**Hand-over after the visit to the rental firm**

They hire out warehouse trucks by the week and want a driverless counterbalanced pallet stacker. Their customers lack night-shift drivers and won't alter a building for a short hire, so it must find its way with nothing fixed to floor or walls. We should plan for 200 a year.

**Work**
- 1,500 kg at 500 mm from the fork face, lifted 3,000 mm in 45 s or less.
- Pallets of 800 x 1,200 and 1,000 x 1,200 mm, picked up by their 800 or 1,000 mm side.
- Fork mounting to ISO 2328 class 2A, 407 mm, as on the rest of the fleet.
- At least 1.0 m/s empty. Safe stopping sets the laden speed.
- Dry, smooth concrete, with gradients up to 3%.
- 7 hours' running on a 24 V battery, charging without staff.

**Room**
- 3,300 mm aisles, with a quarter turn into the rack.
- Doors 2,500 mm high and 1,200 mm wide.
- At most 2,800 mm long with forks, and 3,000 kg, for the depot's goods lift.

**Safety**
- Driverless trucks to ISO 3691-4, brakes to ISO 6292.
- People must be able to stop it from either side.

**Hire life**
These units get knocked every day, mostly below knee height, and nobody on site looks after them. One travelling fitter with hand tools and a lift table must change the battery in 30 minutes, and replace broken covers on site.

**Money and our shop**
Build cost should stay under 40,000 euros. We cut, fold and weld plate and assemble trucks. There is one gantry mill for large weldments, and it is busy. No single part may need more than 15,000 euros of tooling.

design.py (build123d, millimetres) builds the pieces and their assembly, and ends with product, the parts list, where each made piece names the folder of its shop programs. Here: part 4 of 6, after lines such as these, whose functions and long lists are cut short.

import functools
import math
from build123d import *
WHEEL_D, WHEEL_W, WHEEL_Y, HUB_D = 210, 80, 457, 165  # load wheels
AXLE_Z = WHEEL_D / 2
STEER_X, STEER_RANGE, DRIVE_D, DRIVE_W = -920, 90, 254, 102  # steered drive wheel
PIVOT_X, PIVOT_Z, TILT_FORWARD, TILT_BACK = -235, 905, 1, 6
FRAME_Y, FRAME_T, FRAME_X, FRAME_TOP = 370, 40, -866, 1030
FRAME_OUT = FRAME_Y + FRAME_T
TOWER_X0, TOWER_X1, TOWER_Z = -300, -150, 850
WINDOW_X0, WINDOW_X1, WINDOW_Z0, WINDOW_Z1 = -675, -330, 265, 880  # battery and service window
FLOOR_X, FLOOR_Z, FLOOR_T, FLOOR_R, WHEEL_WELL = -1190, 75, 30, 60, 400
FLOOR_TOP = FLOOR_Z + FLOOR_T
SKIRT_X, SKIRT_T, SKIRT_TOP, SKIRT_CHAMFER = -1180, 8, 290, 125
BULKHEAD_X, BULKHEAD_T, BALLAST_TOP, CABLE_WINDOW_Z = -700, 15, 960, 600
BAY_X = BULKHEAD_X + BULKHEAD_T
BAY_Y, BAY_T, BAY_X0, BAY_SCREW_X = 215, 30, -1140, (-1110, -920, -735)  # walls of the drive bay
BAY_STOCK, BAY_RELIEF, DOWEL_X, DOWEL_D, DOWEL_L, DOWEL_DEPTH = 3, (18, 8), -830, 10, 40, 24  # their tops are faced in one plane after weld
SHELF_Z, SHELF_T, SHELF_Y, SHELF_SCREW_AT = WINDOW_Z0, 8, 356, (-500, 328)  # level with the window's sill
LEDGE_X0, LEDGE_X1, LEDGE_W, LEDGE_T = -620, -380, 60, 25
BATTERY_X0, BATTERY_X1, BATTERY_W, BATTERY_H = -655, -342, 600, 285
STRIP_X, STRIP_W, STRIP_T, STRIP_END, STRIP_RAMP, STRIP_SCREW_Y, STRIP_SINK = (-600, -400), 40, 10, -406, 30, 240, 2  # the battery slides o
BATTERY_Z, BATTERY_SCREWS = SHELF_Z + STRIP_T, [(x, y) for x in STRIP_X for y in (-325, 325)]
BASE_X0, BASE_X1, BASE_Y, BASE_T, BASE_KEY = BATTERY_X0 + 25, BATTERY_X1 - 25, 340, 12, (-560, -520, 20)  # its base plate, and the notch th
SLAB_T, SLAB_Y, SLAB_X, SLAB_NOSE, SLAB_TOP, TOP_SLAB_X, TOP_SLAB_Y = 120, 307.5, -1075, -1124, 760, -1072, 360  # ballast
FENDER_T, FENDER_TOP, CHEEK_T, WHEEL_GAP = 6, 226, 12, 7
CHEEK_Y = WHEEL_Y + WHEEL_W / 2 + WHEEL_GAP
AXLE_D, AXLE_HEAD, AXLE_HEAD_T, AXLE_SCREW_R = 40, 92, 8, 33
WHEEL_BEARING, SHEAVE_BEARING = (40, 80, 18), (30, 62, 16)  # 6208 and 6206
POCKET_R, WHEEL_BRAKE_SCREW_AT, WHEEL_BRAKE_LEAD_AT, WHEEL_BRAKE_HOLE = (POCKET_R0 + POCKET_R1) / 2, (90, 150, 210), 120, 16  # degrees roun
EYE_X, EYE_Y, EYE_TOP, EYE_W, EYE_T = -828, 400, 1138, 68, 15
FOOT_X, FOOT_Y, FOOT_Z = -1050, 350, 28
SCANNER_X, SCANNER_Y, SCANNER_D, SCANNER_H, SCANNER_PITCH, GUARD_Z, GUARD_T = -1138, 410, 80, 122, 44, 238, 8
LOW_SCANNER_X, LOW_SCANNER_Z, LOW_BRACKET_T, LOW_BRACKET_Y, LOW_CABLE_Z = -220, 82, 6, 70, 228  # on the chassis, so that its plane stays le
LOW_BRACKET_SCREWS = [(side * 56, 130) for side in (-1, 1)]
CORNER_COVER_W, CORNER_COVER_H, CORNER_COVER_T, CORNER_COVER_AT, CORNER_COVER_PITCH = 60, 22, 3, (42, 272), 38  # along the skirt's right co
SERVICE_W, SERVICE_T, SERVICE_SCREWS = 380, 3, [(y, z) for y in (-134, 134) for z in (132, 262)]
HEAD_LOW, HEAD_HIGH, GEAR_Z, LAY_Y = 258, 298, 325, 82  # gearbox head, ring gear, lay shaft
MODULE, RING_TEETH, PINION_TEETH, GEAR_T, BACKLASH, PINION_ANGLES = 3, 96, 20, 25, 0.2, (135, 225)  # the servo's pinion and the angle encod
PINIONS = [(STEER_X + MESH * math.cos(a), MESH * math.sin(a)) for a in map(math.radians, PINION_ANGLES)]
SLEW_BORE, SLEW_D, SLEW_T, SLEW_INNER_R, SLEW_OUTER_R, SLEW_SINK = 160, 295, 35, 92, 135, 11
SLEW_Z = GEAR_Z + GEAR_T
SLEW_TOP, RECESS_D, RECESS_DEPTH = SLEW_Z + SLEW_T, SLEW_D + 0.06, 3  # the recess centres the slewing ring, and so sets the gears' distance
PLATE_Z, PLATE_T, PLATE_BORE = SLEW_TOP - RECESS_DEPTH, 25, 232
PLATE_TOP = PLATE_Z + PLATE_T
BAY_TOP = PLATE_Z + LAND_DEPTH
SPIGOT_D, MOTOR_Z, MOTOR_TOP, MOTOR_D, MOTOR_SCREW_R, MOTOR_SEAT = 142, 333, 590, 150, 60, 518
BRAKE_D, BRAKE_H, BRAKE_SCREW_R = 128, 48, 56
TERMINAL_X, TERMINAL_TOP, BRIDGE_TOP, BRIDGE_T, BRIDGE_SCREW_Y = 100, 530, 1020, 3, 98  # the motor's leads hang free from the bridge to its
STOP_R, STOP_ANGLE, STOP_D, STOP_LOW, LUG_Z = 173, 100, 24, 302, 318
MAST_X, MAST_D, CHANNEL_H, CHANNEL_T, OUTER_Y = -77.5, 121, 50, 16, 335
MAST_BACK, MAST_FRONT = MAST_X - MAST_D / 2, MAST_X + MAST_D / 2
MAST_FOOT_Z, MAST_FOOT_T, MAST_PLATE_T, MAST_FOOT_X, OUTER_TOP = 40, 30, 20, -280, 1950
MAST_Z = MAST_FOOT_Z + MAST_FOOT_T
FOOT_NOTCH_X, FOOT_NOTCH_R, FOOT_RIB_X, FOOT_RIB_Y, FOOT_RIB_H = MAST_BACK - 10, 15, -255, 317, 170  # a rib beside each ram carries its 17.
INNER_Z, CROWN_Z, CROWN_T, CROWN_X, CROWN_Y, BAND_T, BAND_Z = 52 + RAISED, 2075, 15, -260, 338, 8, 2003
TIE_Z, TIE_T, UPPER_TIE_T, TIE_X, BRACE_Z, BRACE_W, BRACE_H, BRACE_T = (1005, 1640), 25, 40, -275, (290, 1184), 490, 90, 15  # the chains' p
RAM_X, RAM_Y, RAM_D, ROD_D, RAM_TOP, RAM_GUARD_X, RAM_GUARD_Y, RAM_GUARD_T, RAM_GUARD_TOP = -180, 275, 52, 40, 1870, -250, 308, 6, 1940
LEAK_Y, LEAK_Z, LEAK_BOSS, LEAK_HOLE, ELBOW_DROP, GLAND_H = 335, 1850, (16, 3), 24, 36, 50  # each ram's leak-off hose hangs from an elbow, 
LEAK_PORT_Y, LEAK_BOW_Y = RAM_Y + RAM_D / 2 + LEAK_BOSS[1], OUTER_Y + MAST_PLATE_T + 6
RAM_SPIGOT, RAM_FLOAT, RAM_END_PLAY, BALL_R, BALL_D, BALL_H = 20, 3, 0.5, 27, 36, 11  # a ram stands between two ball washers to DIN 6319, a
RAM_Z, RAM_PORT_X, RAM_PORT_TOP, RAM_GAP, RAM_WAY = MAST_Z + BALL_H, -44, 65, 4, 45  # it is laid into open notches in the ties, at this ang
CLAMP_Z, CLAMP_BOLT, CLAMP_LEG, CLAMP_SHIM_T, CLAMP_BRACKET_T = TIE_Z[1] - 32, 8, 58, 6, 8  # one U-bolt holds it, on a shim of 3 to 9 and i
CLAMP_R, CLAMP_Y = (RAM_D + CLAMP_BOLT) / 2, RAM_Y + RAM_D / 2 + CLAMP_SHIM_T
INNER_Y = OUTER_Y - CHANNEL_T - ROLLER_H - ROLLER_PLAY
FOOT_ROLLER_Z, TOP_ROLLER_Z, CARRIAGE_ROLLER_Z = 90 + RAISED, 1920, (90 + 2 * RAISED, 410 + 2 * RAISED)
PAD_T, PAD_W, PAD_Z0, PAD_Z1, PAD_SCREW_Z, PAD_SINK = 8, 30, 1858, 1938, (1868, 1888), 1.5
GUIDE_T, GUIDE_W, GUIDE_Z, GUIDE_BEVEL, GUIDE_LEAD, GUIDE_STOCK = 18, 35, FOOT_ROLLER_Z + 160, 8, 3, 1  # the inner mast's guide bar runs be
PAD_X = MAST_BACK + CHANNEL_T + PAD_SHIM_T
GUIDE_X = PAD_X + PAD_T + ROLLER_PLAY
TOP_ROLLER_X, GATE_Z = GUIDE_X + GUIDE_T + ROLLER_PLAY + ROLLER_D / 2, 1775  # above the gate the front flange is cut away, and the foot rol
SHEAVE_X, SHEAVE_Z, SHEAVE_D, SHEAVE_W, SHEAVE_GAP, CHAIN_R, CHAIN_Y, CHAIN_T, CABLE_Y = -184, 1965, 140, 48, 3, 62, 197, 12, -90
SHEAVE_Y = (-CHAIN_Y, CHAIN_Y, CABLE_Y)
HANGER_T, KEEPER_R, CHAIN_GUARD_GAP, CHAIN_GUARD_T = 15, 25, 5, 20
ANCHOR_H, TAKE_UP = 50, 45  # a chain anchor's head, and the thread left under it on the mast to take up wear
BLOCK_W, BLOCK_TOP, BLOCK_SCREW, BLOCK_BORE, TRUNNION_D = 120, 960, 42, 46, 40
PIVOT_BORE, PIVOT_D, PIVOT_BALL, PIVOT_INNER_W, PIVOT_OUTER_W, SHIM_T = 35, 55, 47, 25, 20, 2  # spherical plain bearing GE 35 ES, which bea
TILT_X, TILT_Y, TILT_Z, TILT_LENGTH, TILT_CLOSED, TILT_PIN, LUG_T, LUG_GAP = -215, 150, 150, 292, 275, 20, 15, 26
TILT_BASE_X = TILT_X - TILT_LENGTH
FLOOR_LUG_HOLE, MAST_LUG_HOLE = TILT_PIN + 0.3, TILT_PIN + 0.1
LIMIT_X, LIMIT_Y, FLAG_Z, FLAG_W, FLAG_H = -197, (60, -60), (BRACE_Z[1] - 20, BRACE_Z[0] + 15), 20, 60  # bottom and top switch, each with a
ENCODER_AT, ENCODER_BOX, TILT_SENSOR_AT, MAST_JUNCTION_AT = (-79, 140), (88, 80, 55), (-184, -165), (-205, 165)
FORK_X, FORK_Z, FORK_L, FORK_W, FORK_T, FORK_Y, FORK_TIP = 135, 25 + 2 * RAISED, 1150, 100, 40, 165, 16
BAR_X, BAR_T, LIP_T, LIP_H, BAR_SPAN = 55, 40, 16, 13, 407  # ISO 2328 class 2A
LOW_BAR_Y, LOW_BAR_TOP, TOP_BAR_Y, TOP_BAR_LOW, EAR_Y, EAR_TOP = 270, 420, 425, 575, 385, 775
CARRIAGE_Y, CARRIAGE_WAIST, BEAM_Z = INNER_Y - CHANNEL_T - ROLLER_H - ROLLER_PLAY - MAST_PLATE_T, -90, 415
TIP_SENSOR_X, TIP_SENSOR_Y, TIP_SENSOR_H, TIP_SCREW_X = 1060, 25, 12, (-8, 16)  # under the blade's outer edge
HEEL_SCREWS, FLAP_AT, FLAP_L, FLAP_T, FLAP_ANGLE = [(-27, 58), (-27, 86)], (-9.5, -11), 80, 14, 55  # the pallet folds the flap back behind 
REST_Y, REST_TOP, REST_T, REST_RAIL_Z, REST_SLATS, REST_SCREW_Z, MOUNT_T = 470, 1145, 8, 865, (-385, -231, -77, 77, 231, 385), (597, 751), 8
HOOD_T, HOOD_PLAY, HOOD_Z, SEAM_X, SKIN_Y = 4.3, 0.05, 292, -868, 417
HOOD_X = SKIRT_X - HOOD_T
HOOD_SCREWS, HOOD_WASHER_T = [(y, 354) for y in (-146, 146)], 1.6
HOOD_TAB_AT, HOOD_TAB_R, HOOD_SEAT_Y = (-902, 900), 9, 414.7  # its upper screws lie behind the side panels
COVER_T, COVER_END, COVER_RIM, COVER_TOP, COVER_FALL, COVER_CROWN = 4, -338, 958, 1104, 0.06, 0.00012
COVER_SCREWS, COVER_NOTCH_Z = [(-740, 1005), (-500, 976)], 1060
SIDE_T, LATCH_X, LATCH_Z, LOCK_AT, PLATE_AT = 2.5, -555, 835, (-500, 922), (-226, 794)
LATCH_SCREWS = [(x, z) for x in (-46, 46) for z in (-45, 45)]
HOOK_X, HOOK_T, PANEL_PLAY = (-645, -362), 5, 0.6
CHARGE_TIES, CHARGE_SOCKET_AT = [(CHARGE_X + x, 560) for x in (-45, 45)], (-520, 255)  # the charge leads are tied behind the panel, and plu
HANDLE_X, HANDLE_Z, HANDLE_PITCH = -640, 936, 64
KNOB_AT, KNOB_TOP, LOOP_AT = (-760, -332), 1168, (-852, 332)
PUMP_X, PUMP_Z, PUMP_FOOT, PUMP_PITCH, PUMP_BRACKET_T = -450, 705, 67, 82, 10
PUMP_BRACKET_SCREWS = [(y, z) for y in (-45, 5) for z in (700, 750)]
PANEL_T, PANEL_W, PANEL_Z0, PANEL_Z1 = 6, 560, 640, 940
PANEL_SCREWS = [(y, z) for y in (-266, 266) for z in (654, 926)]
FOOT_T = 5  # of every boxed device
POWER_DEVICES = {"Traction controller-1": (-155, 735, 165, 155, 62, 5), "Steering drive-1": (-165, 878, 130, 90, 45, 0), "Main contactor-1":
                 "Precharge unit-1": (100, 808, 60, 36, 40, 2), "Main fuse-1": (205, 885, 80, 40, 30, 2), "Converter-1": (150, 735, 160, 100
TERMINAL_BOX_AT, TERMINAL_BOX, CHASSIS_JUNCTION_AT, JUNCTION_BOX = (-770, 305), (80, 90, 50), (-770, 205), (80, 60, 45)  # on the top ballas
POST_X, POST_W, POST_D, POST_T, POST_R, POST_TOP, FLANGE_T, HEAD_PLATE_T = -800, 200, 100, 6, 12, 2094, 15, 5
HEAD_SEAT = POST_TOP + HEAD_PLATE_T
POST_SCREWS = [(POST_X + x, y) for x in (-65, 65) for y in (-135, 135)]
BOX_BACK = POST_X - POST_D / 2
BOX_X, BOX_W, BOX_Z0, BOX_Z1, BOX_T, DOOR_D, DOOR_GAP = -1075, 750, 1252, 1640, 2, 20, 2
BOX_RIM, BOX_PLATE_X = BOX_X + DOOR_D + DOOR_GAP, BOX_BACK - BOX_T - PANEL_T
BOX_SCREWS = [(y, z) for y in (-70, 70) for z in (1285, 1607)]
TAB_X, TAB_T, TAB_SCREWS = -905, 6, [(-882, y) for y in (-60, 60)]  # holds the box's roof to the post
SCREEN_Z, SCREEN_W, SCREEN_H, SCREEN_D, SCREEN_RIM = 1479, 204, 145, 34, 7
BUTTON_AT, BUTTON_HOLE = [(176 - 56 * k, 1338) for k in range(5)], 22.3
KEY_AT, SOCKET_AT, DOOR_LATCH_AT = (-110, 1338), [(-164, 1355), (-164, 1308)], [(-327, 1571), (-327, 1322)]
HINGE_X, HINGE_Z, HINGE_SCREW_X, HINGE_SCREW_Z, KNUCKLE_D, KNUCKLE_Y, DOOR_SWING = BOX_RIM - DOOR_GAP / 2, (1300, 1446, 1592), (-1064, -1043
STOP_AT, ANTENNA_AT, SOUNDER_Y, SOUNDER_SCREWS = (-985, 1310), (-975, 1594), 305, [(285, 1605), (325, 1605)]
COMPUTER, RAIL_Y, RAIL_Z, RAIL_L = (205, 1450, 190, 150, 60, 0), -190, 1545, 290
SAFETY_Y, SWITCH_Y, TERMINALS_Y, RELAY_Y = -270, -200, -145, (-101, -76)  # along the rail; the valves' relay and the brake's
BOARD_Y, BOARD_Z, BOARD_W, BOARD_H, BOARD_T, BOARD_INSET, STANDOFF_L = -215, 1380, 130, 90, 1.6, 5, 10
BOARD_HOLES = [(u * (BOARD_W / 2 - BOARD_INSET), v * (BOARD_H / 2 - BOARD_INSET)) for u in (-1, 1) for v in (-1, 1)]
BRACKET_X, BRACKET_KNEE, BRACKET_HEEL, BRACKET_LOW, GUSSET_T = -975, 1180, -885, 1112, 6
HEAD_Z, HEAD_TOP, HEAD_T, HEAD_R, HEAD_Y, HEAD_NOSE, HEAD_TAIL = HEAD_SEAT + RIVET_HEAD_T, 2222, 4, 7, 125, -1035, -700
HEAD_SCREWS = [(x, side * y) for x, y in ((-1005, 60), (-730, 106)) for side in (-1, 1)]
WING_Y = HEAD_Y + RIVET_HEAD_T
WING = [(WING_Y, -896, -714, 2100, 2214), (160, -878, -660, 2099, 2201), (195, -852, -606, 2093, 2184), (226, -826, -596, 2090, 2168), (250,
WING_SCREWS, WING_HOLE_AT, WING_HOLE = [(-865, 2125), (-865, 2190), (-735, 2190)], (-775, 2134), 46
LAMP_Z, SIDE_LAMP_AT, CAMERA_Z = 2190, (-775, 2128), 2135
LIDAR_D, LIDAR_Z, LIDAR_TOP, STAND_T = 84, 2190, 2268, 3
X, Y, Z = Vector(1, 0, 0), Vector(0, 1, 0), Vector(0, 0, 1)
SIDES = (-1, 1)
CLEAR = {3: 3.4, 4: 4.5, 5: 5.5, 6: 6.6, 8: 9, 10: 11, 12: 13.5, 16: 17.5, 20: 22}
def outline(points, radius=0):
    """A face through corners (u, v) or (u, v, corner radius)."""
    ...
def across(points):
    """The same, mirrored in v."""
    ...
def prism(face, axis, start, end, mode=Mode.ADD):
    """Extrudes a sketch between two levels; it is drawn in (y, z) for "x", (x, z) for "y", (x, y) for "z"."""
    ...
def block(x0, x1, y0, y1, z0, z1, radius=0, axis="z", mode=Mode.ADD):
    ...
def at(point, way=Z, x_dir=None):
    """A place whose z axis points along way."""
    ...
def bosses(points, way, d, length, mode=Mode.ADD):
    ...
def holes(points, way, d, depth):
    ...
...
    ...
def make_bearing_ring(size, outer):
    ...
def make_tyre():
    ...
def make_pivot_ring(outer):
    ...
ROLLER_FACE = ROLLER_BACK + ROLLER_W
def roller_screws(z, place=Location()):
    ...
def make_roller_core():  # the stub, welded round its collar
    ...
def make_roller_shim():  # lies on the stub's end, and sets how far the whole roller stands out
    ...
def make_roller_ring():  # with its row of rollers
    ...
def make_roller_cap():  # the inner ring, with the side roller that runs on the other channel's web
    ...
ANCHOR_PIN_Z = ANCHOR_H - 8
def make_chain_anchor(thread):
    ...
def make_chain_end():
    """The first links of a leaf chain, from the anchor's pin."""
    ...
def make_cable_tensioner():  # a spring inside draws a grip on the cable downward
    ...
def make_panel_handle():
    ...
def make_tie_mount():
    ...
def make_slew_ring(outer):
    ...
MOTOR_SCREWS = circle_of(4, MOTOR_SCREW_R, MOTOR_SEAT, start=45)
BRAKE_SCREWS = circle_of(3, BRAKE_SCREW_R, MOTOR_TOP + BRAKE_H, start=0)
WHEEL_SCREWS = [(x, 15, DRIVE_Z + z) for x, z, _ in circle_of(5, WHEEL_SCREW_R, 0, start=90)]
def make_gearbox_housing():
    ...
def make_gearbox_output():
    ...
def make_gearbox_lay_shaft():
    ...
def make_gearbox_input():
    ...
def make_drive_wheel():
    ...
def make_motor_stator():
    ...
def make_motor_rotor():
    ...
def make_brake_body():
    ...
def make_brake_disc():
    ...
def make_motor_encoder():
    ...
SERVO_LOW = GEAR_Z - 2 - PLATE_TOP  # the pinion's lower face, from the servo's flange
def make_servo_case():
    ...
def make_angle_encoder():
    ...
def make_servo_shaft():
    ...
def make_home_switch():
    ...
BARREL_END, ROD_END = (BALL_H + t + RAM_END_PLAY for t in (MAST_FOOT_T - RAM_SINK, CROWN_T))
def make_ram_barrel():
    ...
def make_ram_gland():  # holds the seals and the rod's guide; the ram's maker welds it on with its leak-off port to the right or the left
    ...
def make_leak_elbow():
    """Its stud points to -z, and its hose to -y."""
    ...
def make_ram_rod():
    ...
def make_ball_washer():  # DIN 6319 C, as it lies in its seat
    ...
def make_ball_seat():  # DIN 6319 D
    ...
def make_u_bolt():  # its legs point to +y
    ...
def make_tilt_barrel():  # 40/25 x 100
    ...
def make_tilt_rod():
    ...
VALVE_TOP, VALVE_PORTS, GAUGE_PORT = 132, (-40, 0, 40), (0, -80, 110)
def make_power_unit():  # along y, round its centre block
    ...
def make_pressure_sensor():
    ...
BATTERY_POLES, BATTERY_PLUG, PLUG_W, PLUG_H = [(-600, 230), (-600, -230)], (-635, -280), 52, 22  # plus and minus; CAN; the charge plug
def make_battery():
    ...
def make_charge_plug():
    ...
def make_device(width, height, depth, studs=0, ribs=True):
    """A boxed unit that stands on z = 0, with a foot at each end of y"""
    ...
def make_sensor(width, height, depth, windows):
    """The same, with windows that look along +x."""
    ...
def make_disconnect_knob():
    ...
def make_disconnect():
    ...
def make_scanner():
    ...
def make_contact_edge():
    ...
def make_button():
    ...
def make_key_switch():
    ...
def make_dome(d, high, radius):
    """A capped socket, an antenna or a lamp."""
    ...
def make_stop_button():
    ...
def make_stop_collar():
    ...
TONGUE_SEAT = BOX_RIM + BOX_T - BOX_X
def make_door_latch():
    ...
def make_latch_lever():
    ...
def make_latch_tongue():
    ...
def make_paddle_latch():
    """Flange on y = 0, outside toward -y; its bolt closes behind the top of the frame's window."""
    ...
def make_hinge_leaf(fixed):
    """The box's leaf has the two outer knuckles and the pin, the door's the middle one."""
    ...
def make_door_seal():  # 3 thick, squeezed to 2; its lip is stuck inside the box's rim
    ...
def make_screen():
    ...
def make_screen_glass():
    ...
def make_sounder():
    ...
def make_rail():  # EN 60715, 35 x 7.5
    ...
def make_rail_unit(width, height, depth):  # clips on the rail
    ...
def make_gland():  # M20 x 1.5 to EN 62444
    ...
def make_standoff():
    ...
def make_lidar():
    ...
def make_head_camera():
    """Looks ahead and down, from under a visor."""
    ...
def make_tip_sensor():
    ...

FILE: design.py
@piece
def make_heel_sensor():
    """Lies on the fork's side at y = 0, wholly behind its face."""
    face = FLAP_AT[0] - FLAP_T / 2 - 0.5
    with BuildPart() as sensor:
        block(-38, face, -40, 0, 46, 98, 3, "y")
        for z in (46, 92):
            block(face - 5, -2, 2 * FLAP_AT[1], 0, z, z + 6)
        bosses([(*FLAP_AT, 46)], Z, 5, 52)
        holes([(x, 0, z) for x, z in HEEL_SCREWS], -Y, CLEAR[6], 40)
    return sensor.part


@piece
def make_heel_flap():
    """Along x from its pin; its tail stops it on the sensor's case."""
    half = FLAP_T / 2
    with BuildPart() as flap:
        prism(outline(across([(-(half + 0.5) / math.sin(math.radians(FLAP_ANGLE)), 0), (-2, half), (FLAP_L, half, 6)])), "z", 52.2, 91.8)
        holes([(0, 0, 52)], Z, 5.1, 40)
    return flap.part


# ---------------------------------------------------------------- placing
SCREWS = {
    "Scanner screw": ("ISO10642", 6, 40), "Low scanner screw": ("ISO10642", 6, 16), "Bumper screw": ("ISO10642", 6, 20), "Service screw": ("ISO7380", 8, 12), "Hood screw": ("ISO7380", 6, 16),
    "Axle screw": ("ISO10642", 8, 20), "Ballast screw": ("ISO4762", 20, 45), "Bay screw": ("ISO4762", 16, 55), "Outer ring screw": ("ISO4762", 10, 50), "Inner ring screw": ("ISO4762", 10, 65),
    "Motor screw": ("ISO4762", 8, 200), "Brake screw": ("ISO4762", 6, 60), "Wheel screw": ("ISO4762", 12, 35), "Servo screw": ("ISO4762", 6, 25), "Stop screw": ("ISO4762", 12, 45),
    "End screw": ("ISO7380", 8, 16), "Pivot screw": ("ISO4017", 16, 140), "Ram screw": ("ISO7380", 10, 20), "Keeper screw": ("ISO7380", 8, 20), "Backrest screw": ("ISO4017", 12, 20),
    "Fork lock screw": ("ISO4762", 12, 35), "Heel screw": ("ISO4762", 6, 50), "Post screw": ("ISO4762", 12, 35), "Box screw": ("ISO4762", 6, 16), "Panel screw": ("ISO4762", 8, 20),
    "Pump screw": ("ISO4762", 10, 25), "Bracket screw": ("ISO4762", 10, 20), "Battery screw": ("ISO4762", 10, 50), "Cover screw": ("ISO7380", 4, 12), "Small screw": ("ISO7380", 4, 8), "Lock screw": ("ISO7380", 10, 25),
    "Charge screw": ("ISO4762", 5, 25), "Sounder screw": ("ISO4762", 5, 16), "Rail screw": ("ISO7380", 5, 6), "Camera screw": ("ISO7380", 4, 12), "Tongue screw": ("ISO7380", 6, 12),
    "Device screw": ("ISO4762", 5, 10), "Board screw": ("ISO4762", 3, 6), "Head screw": ("ISO7380", 5, 20), "Shelf screw": ("ISO10642", 6, 20), "Strip screw": ("ISO10642", 6, 16), "Wall screw": ("ISO4762", 8, 16),
    "Wheel brake screw": ("ISO4762", 8, 55), "Wear pad screw": ("ISO10642", 5, 16), "Tip screw": ("ISO10642", 4, 20), "Tab screw": ("ISO4017", 8, 20), "Trim screw": ("ISO7380", 5, 12), "Roller screw": ("ISO10642", 5, 20), "Handle screw": ("ISO10642", 4, 8)}
WAY_OUT, SETS = {}, {}  # of each screw and nut; and their copies by what they fasten


def fasteners(name, solid, job, points, way):
    """Copies of a screw or nut whose heads look along way."""
    for point in points:
        copy = f"{name}-{sum(c.rpartition('-')[0] == name for c in WAY_OUT) + 1}"
        WAY_OUT[copy] = tuple(way)
        SETS.setdefault(job, []).append(copy)
    return [at(point, way) * solid for point in points]


def screws(name, job, points, way):
    return fasteners(name, make_screw(*SCREWS[name]), job, points, way)


def panel_nuts(job, points, way):
    return fasteners("Panel nut", make_nut(22, 27, 4, 1), job, points, way)


def clinch_nuts(job, points, way):
    return fasteners("Clinch nut", make_clinch_nut(), job, points, way)


def outward(x, y, z, side):
    """A place that looks out to one side of the truck, with its y up."""
    return at((x, side * y, z), side * Y, -side * X)


def facing(x, y, z, way=-X):
    return at((x, y, z), way, Z)


def steered(points):
    return [Vector(p) + Vector(STEER_X, 0, 0) for p in points]


def both(make_copies):
    return [copy for side in SIDES for copy in make_copies(side)]


if __name__ == "__main__":
    here, steer = Location(), Pos(STEER_X, 0, 0)
    flanges = [Pos(*p, PLATE_TOP) for p in PINIONS]
    shafts = [flange * Rot(0, 0, angle + 180 + 180 / PINION_TEETH) for flange, angle in zip(flanges, PINION_ANGLES)]
    half_round, along_x = lambda side: Rot(0, 0, 180 * (side > 0)), Rot(0, 0, 90)
    wheels = [at((0, side * WHEEL_Y, AXLE_Z), Y) for side in SIDES]
    hubs = [outward(0, WHEEL_Y, AXLE_Z, side) for side in SIDES]
    wheel_seats = [w * Pos(0, 0, s * (WHEEL_W - WHEEL_BEARING[2]) / 2) for w in wheels for s in SIDES]
    sheaves = [at((SHEAVE_X, y, SHEAVE_Z), Y) for y in SHEAVE_Y]
    sheave_seats = [w * Pos(0, 0, s * (SHEAVE_W - SHEAVE_BEARING[2]) / 2) for w in sheaves for s in SIDES]
    pin_sides = list(zip(SHEAVE_Y, (-1, 1, 1)))
    rollers = {"inner mast": [outward(MAST_X, INNER_Y, FOOT_ROLLER_Z, side) for side in SIDES],
               "mast": [at((TOP_ROLLER_X, side * (OUTER_Y - CHANNEL_T), TOP_ROLLER_Z), -side * Y) for side in SIDES],
               "carriage": [outward(MAST_X, CARRIAGE_Y + MAST_PLATE_T, z, side) for side in SIDES for z in CARRIAGE_ROLLER_Z]}
    roller_spots = [(body, place) for body, places in rollers.items() for place in places]
    pivots = [outward(PIVOT_X, PIVOT_Y, PIVOT_Z, side) for side in SIDES]
    tilt_pins = [(x, side) for x in (TILT_BASE_X, TILT_X) for side in SIDES]
    lug_y = [side * TILT_Y + s * (LUG_GAP + LUG_T) / 2 for side in SIDES for s in SIDES]
    pad_y = [side * (OUTER_Y - CHANNEL_T - PAD_W / 2) for side in SIDES]
    pin_head = TILT_Y + LUG_GAP / 2 + LUG_T
    forks = [Pos(FORK_X, side * FORK_Y, FORK_Z) for side in SIDES]
    tips = [fork * under_blade(TIP_SENSOR_X, side * TIP_SENSOR_Y) for fork, side in zip(forks, SIDES)]
    flaps = [fork * Pos(FLAP_AT[0], FLAP_AT[1] - FORK_W / 2, 0) * Rot(0, 0, FLAP_ANGLE - 90) for fork in forks]
    lower_tie, upper_tie = TIE_Z[0] + TIE_T, TIE_Z[1] + UPPER_TIE_T
    ball_seats = [Pos(*p, MAST_Z) for p in RAMS] + [at((*p, CROWN_Z), -Z) for p in RAMS]
    clamp_legs = lambda side, out: [(RAM_X + s * CLAMP_R, side * (CLAMP_Y + CLAMP_BRACKET_T + out), CLAMP_Z) for s in SIDES]
    rod_top, barrel_low, ram_washer_t, clamp_washer_t = CROWN_Z - BALL_H + ROD_END, RAM_Z - BARREL_END, 3, 1.6
    loop_hole = cover_skin().find_intersection_points(Axis((*LOOP_AT, 0), Z))[0][0]
    beam_top = BEAM_Z + MAST_PLATE_T
    mast_anchors, carriage_anchors = (lambda z, x=SHEAVE_X + way * CHAIN_R: pair((x, 0), 2 * CHAIN_Y, z) for way in SIDES)
    mast_anchor, carriage_anchor, anchor_nut_h = make_chain_anchor(170), make_chain_anchor(55), 14.8
    panel_face, skin_out = BAY_X + PANEL_T, SKIN_Y + SIDE_T
    charge_socket = Vector(*CHARGE_SOCKET_AT, BATTERY_Z + BATTERY_H + PLUG_H / 2 + 4)
    power = {name: facing(panel_face, y, z, X) * make_device(*sizes) for name, (y, z, *sizes) in POWER_DEVICES.items()}
    lamp_x, lamp_z = SIDE_LAMP_AT
    on_rail = lambda y: facing(BOX_PLATE_X, y, RAIL_Z)
    board = at((BOX_PLATE_X - STANDOFF_L, BOARD_Y, BOARD_Z), -X, -Y)
    standoffs = [(BOX_PLATE_X, BOARD_Y + u, BOARD_Z + v) for u, v in BOARD_HOLES]
    lamp, end_washer = make_dome(42, 24, 17), make_washer(8.4, 28, 3)

    assembly = Compound(children=[
        here * make_floor(),  # Floor-1
        here * make_side_frame(-1),  # Right side frame-1
        here * make_side_frame(1),  # Left side frame-1
        here * make_sill(-1),  # Right sill-1
        here * make_sill(1),  # Left sill-1
        here * make_skirt(),  # Skirt-1
        here * make_bulkhead(),  # Bulkhead-1
        here * make_front_wall(),  # Front wall-1
        *[Pos(0, side * (BAY_Y + BAY_T / 2), 0) * make_bay_wall() for side in SIDES],  # Bay wall
        *[Pos(0, side * (FRAME_Y - LEDGE_W / 2), SHELF_Z - SHELF_T - LEDGE_T / 2) * Rot(180 * (side > 0), 0, 0) * make_ledge() for side in SIDES],  # Ledge
        *[Pos(TILT_BASE_X, y, TILT_Z) * make_lug(TILT_Z - FLOOR_TOP, 60, 22, FLOOR_LUG_HOLE) for y in lug_y],  # Floor lug
        *[Pos(EYE_X, side * EYE_Y, FRAME_TOP) * make_lifting_eye() for side in SIDES],  # Lifting eye
        *[Pos(0, side * (FRAME_OUT + CHEEK_Y) / 2, 0) * make_fender() for side in SIDES],  # Fender
        *[Pos(0, side * (CHEEK_Y + CHEEK_T / 2), 0) * make_wheel_cheek() for side in SIDES],  # Wheel cheek
        *[Pos(SKIRT_X + SKIRT_CHAMFER / 2, side * (FRAME_OUT - SKIRT_CHAMFER / 2), GUARD_Z) * Rot(0, 0, side * 135) * make_scanner_guard() for side in SIDES],  # Scanner guard
        *[place * make_wheel_hub() for place in hubs],  # Wheel hub
        *[place * make_tyre() for place in wheels],  # Tyre
        *[place * make_bearing_ring(WHEEL_BEARING, True) for place in wheel_seats],  # Wheel bearing outer ring
        *[place * make_bearing_ring(WHEEL_BEARING, False) for place in wheel_seats],  # Wheel bearing inner ring
        *[place * make_spacer(AXLE_D, WHEEL_W - 2 * WHEEL_BEARING[2]) for place in wheels],  # Wheel sleeve
        *[place * Pos(0, 0, (WHEEL_W + WHEEL_GAP - 0.2) / 2) * make_spacer(AXLE_D, WHEEL_GAP - 0.2) for place in hubs],  # Wheel spacer
        *[place * make_wheel_brake_body() for place in hubs],  # Wheel brake body
        *[place * make_wheel_brake_disc() for place in hubs],  # Wheel brake disc
        *both(lambda side: screws("Wheel brake screw", "wheel brakes", round_axle(side * FRAME_Y, *WHEEL_BRAKE_SCREW_AT), -side * Y)),  # Wheel brake screw
        *[outward(0, CHEEK_Y + CHEEK_T, AXLE_Z, side) * make_axle() for side in SIDES],  # Axle
        *both(lambda side: screws("Axle screw", "axles", [(x, side * (CHEEK_Y + CHEEK_T + AXLE_HEAD_T), z) for x, z in AXLE_SCREWS], side * Y)),  # Axle screw
        *[Pos(FOOT_X, side * FOOT_Y, FOOT_Z) * make_foot() for side in SIDES],  # Foot
        *[at((FOOT_X, side * FOOT_Y, FLOOR_Z), -Z) * make_nut(20, 30, 10) for side in SIDES],  # Foot nut
        *[Pos(SCANNER_X, side * SCANNER_Y, FLOOR_TOP) * make_scanner() for side in SIDES],  # Scanner
        Pos(LOW_SCANNER_X, 0, LOW_SCANNER_Z) * make_scanner(),  # Scanner-3
        here * make_scanner_bracket(),  # Scanner bracket-1
        *screws("Wall screw", "scanner bracket", [(TOWER_X0 + LOW_BRACKET_T, y, z) for y, z in LOW_BRACKET_SCREWS], X),  # Wall screw
        *screws("Scanner screw", "scanners", CORNER_SCREWS, -Z),  # Scanner screw
        *screws("Low scanner screw", "low scanner", LOW_SCANNER_SCREWS, -Z),  # Low scanner screw
        here * make_bumper_carrier(),  # Bumper carrier-1
        *[copy for seats, way in BUMPER_SCREWS for copy in screws("Bumper screw", "bumper", seats, way)],  # Bumper screw
        here * make_contact_edge(),  # Contact edge-1
        here * make_service_plate(),  # Service plate-1
        *screws("Service screw", "service plate", [(SKIRT_X - SERVICE_T, y, z) for y, z in SERVICE_SCREWS], -X),  # Service screw
        CORNER_COVER * make_corner_cover(),  # Corner cover-1
        *screws("Trim screw", "corner cover", corner_cover_screws(CORNER_COVER_T), -(X + Y).normalized()),  # Trim screw
        *[Pos(0, side * SLAB_Y, 0) * make_side_ballast() for side in SIDES],  # Side ballast
        here * make_top_ballast(),  # Top ballast-1
        *screws("Ballast screw", "ballast", [(BAY_X, y, z) for y, z in BALLAST_SCREWS], X),  # Ballast screw
        Pos(STEER_X, 0, BALLAST_TOP) * make_cable_bridge(),  # Cable bridge-1
        *screws("Device screw", "bridge", pair((STEER_X, 0), 2 * BRIDGE_SCREW_Y, BALLAST_TOP + BRIDGE_T), Z),  # Device screw

        *[Pos(*p, BAY_TOP - DOWEL_L / 2) * make_dowel() for p in DOWELS],  # Dowel
        here * make_drive_plate(),  # Drive plate-1
        *screws("Bay screw", "drive plate", BAY_SCREWS, Z),  # Bay screw
        steer * Pos(0, 0, SLEW_Z) * make_slew_ring(True),  # Slewing outer ring-1
        steer * Pos(0, 0, SLEW_Z) * make_slew_ring(False),  # Slewing inner ring-1
        *screws("Outer ring screw", "outer ring", SLEW_SCREWS, Z),  # Outer ring screw
        *screws("Inner ring screw", "inner ring", circle_of(12, SLEW_INNER_R, SLEW_TOP - SLEW_SINK, (STEER_X, 0)), Z),  # Inner ring screw
        steer * Pos(0, 0, GEAR_Z) * make_ring_gear(),  # Ring gear-1
        steer * make_gearbox_housing(),  # Gearbox housing-1
        steer * make_gearbox_input(),  # Gearbox input-1
        steer * Pos(0, LAY_Y, 0) * make_gearbox_lay_shaft(),  # Gearbox lay shaft-1
        steer * make_gearbox_output(),  # Gearbox output-1
        steer * make_drive_wheel(),  # Drive wheel-1
        *screws("Wheel screw", "drive wheel", steered(WHEEL_SCREWS), -Y),  # Wheel screw
        steer * make_motor_stator(),  # Drive stator-1
        steer * make_motor_rotor(),  # Drive rotor-1
        *screws("Motor screw", "motor", steered(MOTOR_SCREWS), Z),  # Motor screw
        steer * Pos(0, 0, MOTOR_TOP) * make_brake_body(),  # Brake body-1
        steer * Pos(0, 0, MOTOR_TOP) * make_brake_disc(),  # Brake disc-1
        *screws("Brake screw", "brake", steered(BRAKE_SCREWS), Z),  # Brake screw
        steer * Pos(0, 0, MOTOR_TOP + BRAKE_H) * make_motor_encoder(),  # Motor encoder-1
        *screws("Device screw", "motor encoder", pair((STEER_X, 0), 74, MOTOR_TOP + BRAKE_H + FOOT_T), Z),  # Device screw
        flanges[0] * make_servo_case(),  # Steering servo-1
        shafts[0] * make_servo_shaft(),  # Steering shaft-1
        flanges[1] * make_angle_encoder(),  # Angle encoder-1
        shafts[1] * make_servo_shaft(),  # Encoder shaft-1
        *[shaft * Pos(0, 0, SERVO_LOW) * make_pinion() for shaft in shafts],  # Pinion
        *[at((*p, PLATE_TOP + SERVO_LOW), -Z) * end_washer for p in PINIONS],  # End washer
        *screws("End screw", "pinions", [(*p, PLATE_TOP + SERVO_LOW - 3) for p in PINIONS], -Z),  # End screw
        *screws("Servo screw", "servo", [(*p, PLATE_TOP + 10) for p in SEAT_SCREWS], Z),  # Servo screw
        *[Pos(x, y, PLATE_Z) * make_stop_post() for x, y, _ in STOP_POSTS],  # Stop post
        *screws("Stop screw", "stop posts", STOP_POSTS, Z),  # Stop screw
        Pos(STEER_X + STOP_R, 0, LUG_Z + 2) * make_home_switch(),  # Home switch-1
        Pos(STEER_X + STOP_R, 0, PLATE_TOP) * make_nut(12, 17, 4, 1),  # Switch nut-1

        *[Pos(TILT_BASE_X, side * TILT_Y, TILT_Z) * make_tilt_barrel() for side in SIDES],  # Tilt barrel
        *[Pos(TILT_X - TILT_CLOSED, side * TILT_Y, TILT_Z) * make_tilt_rod() for side in SIDES],  # Tilt rod
        *[outward(x, pin_head, TILT_Z, side) * make_tilt_pin() for x, side in tilt_pins],  # Tilt pin
        *[at((x, side * (pin_head - TILT_PIN_L), TILT_Z), -side * Y) * end_washer for x, side in tilt_pins],  # End washer
        *[copy for x, side in tilt_pins for copy in screws("End screw", "mast pins" if x == TILT_X else "floor pins", [(x, side * (pin_head - TILT_PIN_L - 3), TILT_Z)], -side * Y)],  # End screw
        here * make_shelf(),  # Shelf-1
        here * make_battery_fence(),  # Battery fence-1
        *screws("Shelf screw", "shelf", SHELF_SCREWS, Z),  # Shelf screw
        *[Pos(x, 0, SHELF_Z) * make_slide_strip() for x in STRIP_X],  # Slide strip
        *screws("Strip screw", "strips", [(*p, BATTERY_Z - STRIP_SINK) for p in STRIP_SCREWS], Z),  # Strip screw
        Pos(0, 0, BATTERY_Z) * make_battery(),  # Battery-1
        Pos(charge_socket) * make_charge_plug(),  # Charge plug-1
        *screws("Battery screw", "battery", [(*p, BATTERY_Z + BASE_T) for p in BATTERY_SCREWS], Z),  # Battery screw
        here * make_pump_bracket(),  # Pump bracket-1
        Pos(PUMP_X, 0, PUMP_Z) * make_power_unit(),  # Power unit-1
        at(Vector(PUMP_X, 0, PUMP_Z) + GAUGE_PORT, -Y) * make_pressure_sensor(),  # Pressure sensor-1
        *screws("Pump screw", "power unit", [(PUMP_X + side * PUMP_PITCH / 2, 0, PUMP_Z - PUMP_FOOT - PUMP_BRACKET_T) for side in SIDES], -Z),  # Pump screw
        *screws("Bracket screw", "pump bracket", [(TOWER_X0, y, z) for y, z in PUMP_BRACKET_SCREWS], X),  # Bracket screw
        here * make_power_panel(),  # Power panel-1
        *screws("Panel screw", "power panel", [(panel_face, y, z) for y, z in PANEL_SCREWS], X),  # Panel screw
        power["Traction controller-1"],  # Traction controller-1
        power["Steering drive-1"],  # Steering drive-1
        power["Main contactor-1"],  # Main contactor-1
        power["Main contactor-2"],  # Main contactor-2
        power["Precharge unit-1"],  # Precharge unit-1
        power["Main fuse-1"],  # Main fuse-1
        power["Converter-1"],  # Converter-1
        power["Steering fuse-1"],  # Steering fuse-1
        power["Control fuse-1"],  # Control fuse-1
        *screws("Device screw", "power devices", [p for device in POWER_DEVICES.values() for p in device_screws(panel_face + FOOT_T, *device)], X),  # Device screw
        Pos(*KNOB_AT, BALLAST_TOP) * along_x * make_disconnect(),  # Disconnect-1
        Pos(*TERMINAL_BOX_AT, BALLAST_TOP) * along_x * make_device(*TERMINAL_BOX, 0, False),  # Terminal box-1
        Pos(*CHASSIS_JUNCTION_AT, BALLAST_TOP) * along_x * make_device(*JUNCTION_BOX, 0, False),  # Junction box-1
        *screws("Device screw", "ballast devices", ballast_device_screws(BALLAST_TOP + FOOT_T), Z),  # Device screw
        Pos(*KNOB_AT, BALLAST_TOP + 80) * make_disconnect_knob(),  # Disconnect knob-1

        *[Pos(PIVOT_X, side * PIVOT_Y, PIVOT_Z) * half_round(side) * make_pivot_block() for side in SIDES],  # Pivot block
        *[place * make_pivot_ring(True) for place in pivots],  # Pivot bearing outer ring
        *[place * make_pivot_ring(False) for place in pivots],  # Pivot bearing inner ring

        *[place * Pos(0, 0, -PIVOT_INNER_W / 2 - SHIM_T) * make_washer(PIVOT_BORE + 0.1, 45, SHIM_T) for place in pivots],  # Pivot shim
        *screws("Pivot screw", "pivots", [(PIVOT_X + x, side * PIVOT_Y, BLOCK_TOP) for side in SIDES for x in (-BLOCK_SCREW, BLOCK_SCREW)], Z),  # Pivot screw
        here * make_mast_foot(),  # Mast foot-1
        Pos(MAST_X, -OUTER_Y, 0) * make_outer_channel(-1),  # Right outer channel-1
        Pos(MAST_X, OUTER_Y, 0) * half_round(1) * make_outer_channel(1),  # Left outer channel-1
        *[Pos(0, side * FOOT_RIB_Y, 0) * make_foot_rib() for side in SIDES],  # Foot rib
        *[Pos(PAD_X, y, 0) * make_pad_shim() for y in pad_y],  # Pad shim
        *[Pos(PAD_X, y, 0) * make_wear_pad() for y in pad_y],  # Wear pad
        *screws("Wear pad screw", "wear pads", [(PAD_X + PAD_T - PAD_SINK, y, z) for y in pad_y for z in PAD_SCREW_Z], X),  # Wear pad screw
        Pos(0, 0, TIE_Z[0]) * make_tie(False),  # Lower tie-1
        Pos(0, 0, TIE_Z[1]) * make_tie(True),  # Upper tie-1
        *[Pos(0, side * (OUTER_Y + MAST_PLATE_T / 2), 0) * make_mast_cheek() for side in SIDES],  # Mast cheek
        *[outward(PIVOT_X, OUTER_Y + MAST_PLATE_T, PIVOT_Z, side) * make_trunnion() for side in SIDES],  # Trunnion
        *[outward(PIVOT_X, OUTER_Y + MAST_PLATE_T + TRUNNION_L, PIVOT_Z, side) * make_grease_nipple() for side in SIDES],  # Grease nipple
        *[Pos(TILT_X, y, TILT_Z) * make_lug(TILT_Z - MAST_Z, 26, 48, MAST_LUG_HOLE) for y in lug_y],  # Mast lug
        *[Pos(0, side * RAM_GUARD_Y, 0) * make_ram_guard() for side in SIDES],  # Ram guard
        *[Pos(RAM_GUARD_X + RAM_GUARD_T / 2, side * (RAM_GUARD_Y - RAM_GUARD_T / 2), 0) * half_round(side) * make_guard_rib() for side in SIDES],  # Guard rib
        *[Pos(*p, RAM_Z) * make_ram_barrel() for p in RAMS],  # Ram barrel
        *[Pos(*p, RAM_TOP) * half_round(-side) * make_ram_gland() for p, side in zip(RAMS, SIDES)],  # Ram gland
        *[outward(RAM_X, LEAK_PORT_Y, LEAK_Z, side) * make_leak_elbow() for side in SIDES],  # Leak elbow
        *[Pos(*p, CROWN_Z - BALL_H) * make_ram_rod() for p in RAMS],  # Ram rod
        *[place * make_ball_seat() for place in ball_seats],  # Ball seat
        *[place * make_ball_washer() for place in ball_seats],  # Ball washer
        *[Pos(*p, z) * make_washer(11, 34, ram_washer_t) for z in (barrel_low - ram_washer_t, rod_top) for p in RAMS],  # Ram washer
        *screws("Ram screw", "ram feet", [(*p, barrel_low - ram_washer_t) for p in RAMS], -Z),  # Ram screw
        *screws("Ram screw", "ram heads", [(*p, rod_top + ram_washer_t) for p in RAMS], Z),  # Ram screw
        *[Pos(0, side * (CLAMP_Y + CLAMP_BRACKET_T / 2), 0) * make_ram_bracket() for side in SIDES],  # Ram bracket
        *[Pos(RAM_X, side * (CLAMP_Y - CLAMP_SHIM_T / 2), CLAMP_Z) * make_ram_shim() for side in SIDES],  # Ram shim
        *[Pos(RAM_X, side * RAM_Y, CLAMP_Z) * half_round(-side) * make_u_bolt() for side in SIDES],  # Ram clamp
        *both(lambda side: fasteners("Clamp washer", make_washer(8.4, 16, clamp_washer_t), "clamp washers", clamp_legs(side, 0), side * Y)),  # Clamp washer
        *both(lambda side: fasteners("Clamp nut", make_nut(8, 13, 6.8), "clamp nuts", clamp_legs(side, clamp_washer_t), side * Y)),  # Clamp nut
        Pos(*ENCODER_AT, MAST_Z) * along_x * make_device(*ENCODER_BOX, 0, False),  # Height encoder-1
        *[Pos(*p, z) * make_device(30, 30, 65, 0, False) for p, z in zip(LIMITS, (lower_tie, upper_tie))],  # Limit switch
        Pos(*TILT_SENSOR_AT, lower_tie) * make_device(45, 40, 22, 0, False),  # Tilt sensor-1
        Pos(*MAST_JUNCTION_AT, lower_tie) * make_device(*JUNCTION_BOX, 0, False),  # Junction box-2
        *screws("Device screw", "mast sensors", pair(MAST_JUNCTION_AT, 96, lower_tie + FOOT_T) + pair(LIMITS[0], 46, lower_tie + FOOT_T) + pair(LIMITS[1], 46, upper_tie + FOOT_T) + pair(TILT_SENSOR_AT, 61, lower_tie + FOOT_T), Z),  # Device screw
        *screws("Device screw", "height encoder", lengthwise(ENCODER_AT, ENCODER_BOX[0], MAST_Z + FOOT_T), Z),  # Device screw
        Pos(*TIE_HOLES[0], upper_tie) * make_cable_tensioner(),  # Cable tensioner-1
        *[Pos(MAST_X, side * INNER_Y, 0) * half_round(side) * make_inner_channel() for side in SIDES],  # Inner channel
        *[Pos(GUIDE_X + GUIDE_T / 2, side * INNER_Y, 0) * half_round(-side) * make_guide_bar() for side in SIDES],  # Guide bar
        *[Pos(0, 0, z) * make_brace() for z in BRACE_Z],  # Brace
        *[Pos(MAST_BACK - BRACE_T, y, z) * make_switch_flag() for y, z in zip(LIMIT_Y, FLAG_Z)],  # Switch flag
        here * make_crown_plate(),  # Crown plate-1
        here * make_crown_band(),  # Crown band-1
        *[Pos(SHEAVE_X, y + s * (HANGER_OUT - HANGER_T / 2), SHEAVE_Z) * make_hanger() for y in SHEAVE_Y for s in SIDES],  # Hanger
        *[Pos(SHEAVE_X, y, SHEAVE_Z) * make_chain_guard() for y in SHEAVE_Y],  # Chain guard
        *[place * make_sheave() for place in sheaves],  # Sheave
        *[place * make_bearing_ring(SHEAVE_BEARING, True) for place in sheave_seats],  # Sheave bearing outer ring
        *[place * make_bearing_ring(SHEAVE_BEARING, False) for place in sheave_seats],  # Sheave bearing inner ring
        *[place * make_spacer(SHEAVE_BEARING[0], SHEAVE_W - 2 * SHEAVE_BEARING[2]) for place in sheaves],  # Sheave sleeve
        *[place * Pos(0, 0, s * (SHEAVE_W + SHEAVE_GAP - 0.2) / 2) * make_spacer(SHEAVE_BEARING[0], SHEAVE_GAP - 0.2) for place in sheaves for s in SIDES],  # Sheave spacer
        *[outward(SHEAVE_X, side * y + HANGER_OUT, SHEAVE_Z, side) * make_sheave_pin() for y, side in pin_sides],  # Sheave pin
        *[copy for y, side in pin_sides for copy in screws("Keeper screw", "sheave pins", [(SHEAVE_X, y + side * (HANGER_OUT + KEEPER_T), SHEAVE_Z + KEEPER_R)], side * Y)],  # Keeper screw
        *[place * make_roller_core() for _, place in roller_spots],  # Roller core
        *[place * make_roller_shim() for _, place in roller_spots],  # Roller shim
        *[place * make_roller_ring() for _, place in roller_spots],  # Roller ring
        *[place * make_roller_cap() for _, place in roller_spots],  # Roller cap
        *[screw for body, place in roller_spots for screw in screws("Roller screw", f"{body} rollers", roller_screws(ROLLER_FACE, place), Plane(place).z_dir)],  # Roller screw
        *[Pos(*p) * mast_anchor for p in mast_anchors(upper_tie + TAKE_UP)],  # Mast anchor
        *[Pos(*p) * carriage_anchor for p in carriage_anchors(beam_top)],  # Carriage anchor
        *[Pos(*p) * make_chain_end() for p in mast_anchors(upper_tie + TAKE_UP + ANCHOR_PIN_Z) + carriage_anchors(beam_top + ANCHOR_PIN_Z)],  # Chain end
        *fasteners("Anchor nut", make_nut(16, 24, anchor_nut_h), "anchors", mast_anchors(TIE_Z[1]) + carriage_anchors(BEAM_Z), -Z),  # Anchor nut
        *fasteners("Anchor lock nut", make_nut(16, 24, 8), "anchors", mast_anchors(upper_tie), Z),  # Anchor lock nut
        *fasteners("Anchor lock nut", make_nut(16, 24, 8), "anchors", carriage_anchors(BEAM_Z - anchor_nut_h), -Z),  # Anchor lock nut

        *[Pos(0, side * (CARRIAGE_Y + MAST_PLATE_T / 2), 0) * make_carriage_plate() for side in SIDES],  # Carriage plate
        here * make_anchor_beam(),  # Anchor beam-1
        here * make_top_bar(),  # Top bar-1
        here * make_low_bar(),  # Low bar-1
        *[place * make_fork() for place in forks],  # Fork
        *[place * Pos(0, REBATE_Y, 0) * make_groove_cover() for place in forks],  # Groove cover
        *screws("Fork lock screw", "fork locks", pair((FORK_X + LOCK_X, 0), 2 * FORK_Y, FORK_Z + HOOK_TOP), Z),  # Fork lock screw
        *[place * make_tip_sensor() for place in tips],  # Tip sensor
        *screws("Tip screw", "tip sensors", [(place * Pos(x, 0, TIP_SENSOR_H)).position for place in tips for x in TIP_SCREW_X], Y.cross(BLADE_SLOPE)),  # Tip screw
        *[place * Pos(0, -FORK_W / 2, 0) * make_heel_sensor() for place in forks],  # Heel sensor
        *[place * make_heel_flap() for place in flaps],  # Heel flap
        *screws("Heel screw", "heel sensors", [(FORK_X + x, side * FORK_Y - FORK_W / 2 - 40, FORK_Z + z) for side in SIDES for x, z in HEEL_SCREWS], -Y),  # Heel screw
        Pos(BAR_X + BAR_T / 2, 0, LOW_BAR_TOP) * make_sensor(120, 38, 45, (-36, 0, 36)),  # Fork camera-1
        Pos(*MODULE_AT, beam_top) * make_device(*JUNCTION_BOX, 0, False),  # Input module-1
        *screws("Device screw", "fork camera", pair((BAR_X + BAR_T / 2, 0), 136, LOW_BAR_TOP + FOOT_T), Z),  # Device screw
        *screws("Device screw", "input module", pair(MODULE_AT, 96, beam_top + FOOT_T), Z),  # Device screw
        here * make_rest_hoop(),  # Backrest hoop-1
        here * make_rest_rail(),  # Backrest rail-1
        *[Pos(0, y, 0) * make_rest_slat() for y in REST_SLATS],  # Backrest slat
        *[Pos(0, side * (TOP_BAR_Y + MOUNT_T / 2), 0) * make_rest_mount() for side in SIDES],  # Backrest mount
        *both(lambda side: screws("Backrest screw", "backrest", [(BAR_X + BAR_T / 2, side * (TOP_BAR_Y + MOUNT_T), z) for z in REST_SCREW_Z], side * Y)),  # Backrest screw

        here * make_post(),  # Post-1
        here * make_post_flange(),  # Post flange-1
        *screws("Post screw", "post", [(*p, BALLAST_TOP + FLANGE_T) for p in POST_SCREWS], Z),  # Post screw
        *[Pos(0, side * (POST_W + GUSSET_T) / 2, 0) * make_gusset() for side in SIDES],  # Gusset
        here * make_bracket_front(),  # Bracket front-1
        here * make_box_tab(),  # Box tab-1
        *screws("Tab screw", "tab", [(*p, BOX_Z1 + TAB_T) for p in TAB_SCREWS], Z),  # Tab screw
        *fasteners("Tab nut", make_nut(8, 13, 6.8), "tab nuts", [(*p, BOX_Z1 - BOX_T) for p in TAB_SCREWS], -Z),  # Tab nut
        here * make_head_plate(),  # Head plate-1
        here * make_box(),  # Box-1
        here * make_catch_strip(),  # Catch strip-1
        here * make_box_plate(),  # Box plate-1
        *screws("Box screw", "box", [(BOX_PLATE_X, y, z) for y, z in BOX_SCREWS], -X),  # Box screw
        facing(BOX_PLATE_X, *COMPUTER[:2]) * make_device(*COMPUTER[2:]),  # Computer-1
        *screws("Device screw", "computer", device_screws(BOX_PLATE_X - FOOT_T, *COMPUTER), -X),  # Device screw
        on_rail(RAIL_Y) * make_rail(),  # Rail-1
        *screws("Rail screw", "rail", [(BOX_PLATE_X - 1, y, z) for y, z in RAIL_SCREWS], -X),  # Rail screw
        on_rail(SAFETY_Y) * make_rail_unit(90, 100, 115),  # Safety controller-1
        on_rail(SWITCH_Y) * make_rail_unit(40, 100, 85),  # Network switch-1
        on_rail(TERMINALS_Y) * make_rail_unit(60, 60, 50),  # Terminals-1
        *[on_rail(y) * make_rail_unit(22.5, 100, 95) for y in RELAY_Y],  # Safety relay
        *[facing(*p) * make_standoff() for p in standoffs],  # Standoff
        board * make_output_board(),  # Output board-1
        *screws("Board screw", "board", [(x - STANDOFF_L - BOARD_T, y, z) for x, y, z in standoffs], -X),  # Board screw
        Pos(BOX_BACK, SOUNDER_Y, SOUNDER_SCREWS[0][1]) * make_sounder(),  # Sounder-1
        *screws("Sounder screw", "sounder", [(BOX_PLATE_X, y, z) for y, z in SOUNDER_SCREWS], -X),  # Sounder screw
        *[outward(STOP_AT[0], BOX_W / 2, STOP_AT[1], side) * make_stop_collar() for side in SIDES],  # Stop collar
        *[outward(STOP_AT[0], BOX_W / 2 + 2, STOP_AT[1], side) * make_stop_button() for side in SIDES],  # Stop button
        *[outward(ANTENNA_AT[0], BOX_W / 2, ANTENNA_AT[1], side) * make_dome(58, 20, 12) for side in SIDES],  # Antenna
        *both(lambda side: panel_nuts("box sides", [(x, side * (BOX_W / 2 - BOX_T), z) for x, z in (STOP_AT, ANTENNA_AT)], -side * Y)),  # Panel nut
        at((*BOX_LOOP_AT, BOX_Z0), -Z) * make_gland(),  # Cable gland-1
        *fasteners("Gland nut", make_nut(20, 24, 4, 1.5), "gland", [(*BOX_LOOP_AT, BOX_Z0 + BOX_T)], Z),  # Gland nut
        here * make_door_seal(),  # Door seal-1
        here * make_door(),  # Door-1
        Pos(BOX_X, 0, SCREEN_Z) * make_screen(),  # Screen-1
        Pos(BOX_X, 0, SCREEN_Z) * make_screen_glass(),  # Screen glass-1
        here * make_screen_clamp(),  # Screen clamp-1
        *screws("Small screw", "screen", [(BOX_X + SCREEN_D + BOX_T, y, SCREEN_Z) for y in (-70, 70)], X),  # Small screw
        *[facing(BOX_X, *p) * make_button() for p in BUTTON_AT],  # Button
        facing(BOX_X, *KEY_AT) * make_key_switch(),  # Key switch-1
        *[facing(BOX_X, *p) * make_dome(30, 14, 3) for p in SOCKET_AT],  # Socket
        *[facing(BOX_X, *p) * make_door_latch() for p in DOOR_LATCH_AT],  # Door latch
        *[facing(BOX_X, *p) * make_latch_lever() for p in DOOR_LATCH_AT],  # Latch lever
        *panel_nuts("door", [(BOX_X + BOX_T, *p) for p in (*BUTTON_AT, KEY_AT, *SOCKET_AT, *DOOR_LATCH_AT)], X),  # Panel nut
        *[facing(BOX_X + TONGUE_SEAT, *p, X) * make_latch_tongue() for p in DOOR_LATCH_AT],  # Latch tongue
        *screws("Tongue screw", "tongues", [(BOX_X + TONGUE_SEAT + 4, *p) for p in DOOR_LATCH_AT], X),  # Tongue screw
        *[Pos(0, BOX_W / 2, z) * make_hinge_leaf(True) for z in HINGE_Z],  # Box leaf
        *[Pos(0, BOX_W / 2, z) * make_hinge_leaf(False) for z in HINGE_Z],  # Door leaf
        *[copy for job, x in zip(("door leaves", "box leaves"), HINGE_SCREW_X) for copy in screws("Small screw", job, hinge_screws(x, BOX_W / 2 + 3), Y)],  # Small screw
        *[copy for job, x in zip(("door nuts", "box nuts"), HINGE_SCREW_X) for copy in clinch_nuts(job, hinge_screws(x, BOX_W / 2 - BOX_T), -Y)],  # Clinch nut
        Pos(POST_X, 0, HEAD_SEAT) * make_lidar_stand(),  # Lidar stand-1
        Pos(POST_X, 0, LIDAR_Z) * make_lidar(),  # Lidar-1
        *screws("Device screw", "lidar", [(POST_X + side * 28, 0, LIDAR_Z - STAND_T) for side in SIDES], -Z),  # Device screw
        *screws("Device screw", "lidar stand", [(*p, HEAD_SEAT + STAND_T) for p in STAND_SCREWS], Z),  # Device screw
        here * make_head_shell(),  # Head shell-1
        here * make_wing(-1),  # Right wing-1
        here * make_wing(1),  # Left wing-1
        *both(lambda side: fasteners("Rivet nut", make_rivet_nut(), f"wing nuts {side}", [(x, side * WING_Y, z) for x, z in WING_SCREWS], -side * Y)),  # Rivet nut
        *fasteners("Rivet nut", make_rivet_nut(), "head nuts", [(*p, HEAD_Z) for p in HEAD_SCREWS], -Z),  # Rivet nut
        *both(lambda side: fasteners("Wing washer", make_washer(5.3, 10, 1), "wing washers", [(x, side * (HEAD_Y - HEAD_T), z) for x, z in WING_SCREWS], -side * Y)),  # Wing washer
        *both(lambda side: screws("Head screw", "wings", [(x, side * (HEAD_Y - HEAD_T - 1), z) for x, z in WING_SCREWS], -side * Y)),  # Head screw
        *screws("Head screw", "head", [(*p, POST_TOP) for p in HEAD_SCREWS], -Z),  # Head screw
        Pos(HEAD_NOSE, 0, CAMERA_Z) * make_head_camera(),  # Head camera-1
        *screws("Camera screw", "head camera", [(HEAD_NOSE + HEAD_T, y, CAMERA_Z) for y in (-40, 40)], X),  # Camera screw
        *[outward(lamp_x, WING[-1][0], lamp_z, side) * lamp for side in SIDES],  # Lamp
        facing(HEAD_NOSE, 0, LAMP_Z) * lamp,  # Lamp-3
        *both(lambda side: panel_nuts(f"wing lamp {side}", [(lamp_x, side * (WING[-1][0] - HEAD_T), lamp_z)], -side * Y)),  # Panel nut
        *panel_nuts("nose lamp", [(HEAD_NOSE + HEAD_T, 0, LAMP_Z)], X),  # Panel nut

        Pos(-HOOD_PLAY, 0, 0) * make_hood(),  # Hood-1
        *[facing(HOOD_X - HOOD_PLAY, y, z) * make_washer(6.4, 18, HOOD_WASHER_T) for y, z in HOOD_SCREWS],  # Hood washer
        *screws("Hood screw", "hood", [(HOOD_X - HOOD_PLAY - HOOD_WASHER_T, y, z) for y, z in HOOD_SCREWS], -X),  # Hood screw
        *both(lambda side: screws("Cover screw", "hood", [(HOOD_TAB_AT[0], side * HOOD_SEAT_Y, HOOD_TAB_AT[1])], side * Y)),  # Cover screw
        here * make_top_cover(),  # Top cover-1
        *both(lambda side: screws("Cover screw", "top cover", [(x, side * (FRAME_OUT + COVER_T + 0.5), z) for x, z in COVER_SCREWS], side * Y)),  # Cover screw
        at(loop_hole, Z + X * COVER_FALL, X - Z * COVER_FALL) * make_grommet(),  # Cover grommet-1
        here * make_side_panel(-1),  # Right panel-1
        here * make_side_panel(1),  # Left panel-1
        *[Pos(x, side * SKIN_Y, WINDOW_Z0) * Rot(0, 0, 180 * (side < 0)) * make_panel_hook() for side in SIDES for x in HOOK_X],  # Panel hook
        Pos(LOCK_AT[0], SKIN_Y, LOCK_AT[1]) * make_lock_pad(),  # Lock pad-1
        *screws("Lock screw", "left panel", [(LOCK_AT[0], skin_out, LOCK_AT[1])], Y),  # Lock screw
        at((HANDLE_X, skin_out, HANDLE_Z), Y, Z) * make_panel_handle(),  # Panel handle-1
        *screws("Handle screw", "handle", HANDLE_SCREWS, -Y),  # Handle screw
        *[at((x, SKIN_Y, z), -Y) * make_tie_mount() for x, z in CHARGE_TIES],  # Tie mount
        *screws("Trim screw", "tie mounts", [(x, skin_out, z) for x, z in CHARGE_TIES], Y),  # Trim screw
        *fasteners("Charge nut", make_lock_nut(), "tie nuts", [(x, SKIN_Y - 2, z) for x, z in CHARGE_TIES], -Y),  # Charge nut
        Pos(LATCH_X, -skin_out, LATCH_Z) * make_paddle_latch(),  # Paddle latch-1
        *screws("Small screw", "paddle latch", [(LATCH_X + x, -skin_out - 3, LATCH_Z + z) for x, z in LATCH_SCREWS], -Y),  # Small screw
        *clinch_nuts("latch nuts", [(LATCH_X + x, -SKIN_Y, LATCH_Z + z) for x, z in LATCH_SCREWS], Y),  # Clinch nut
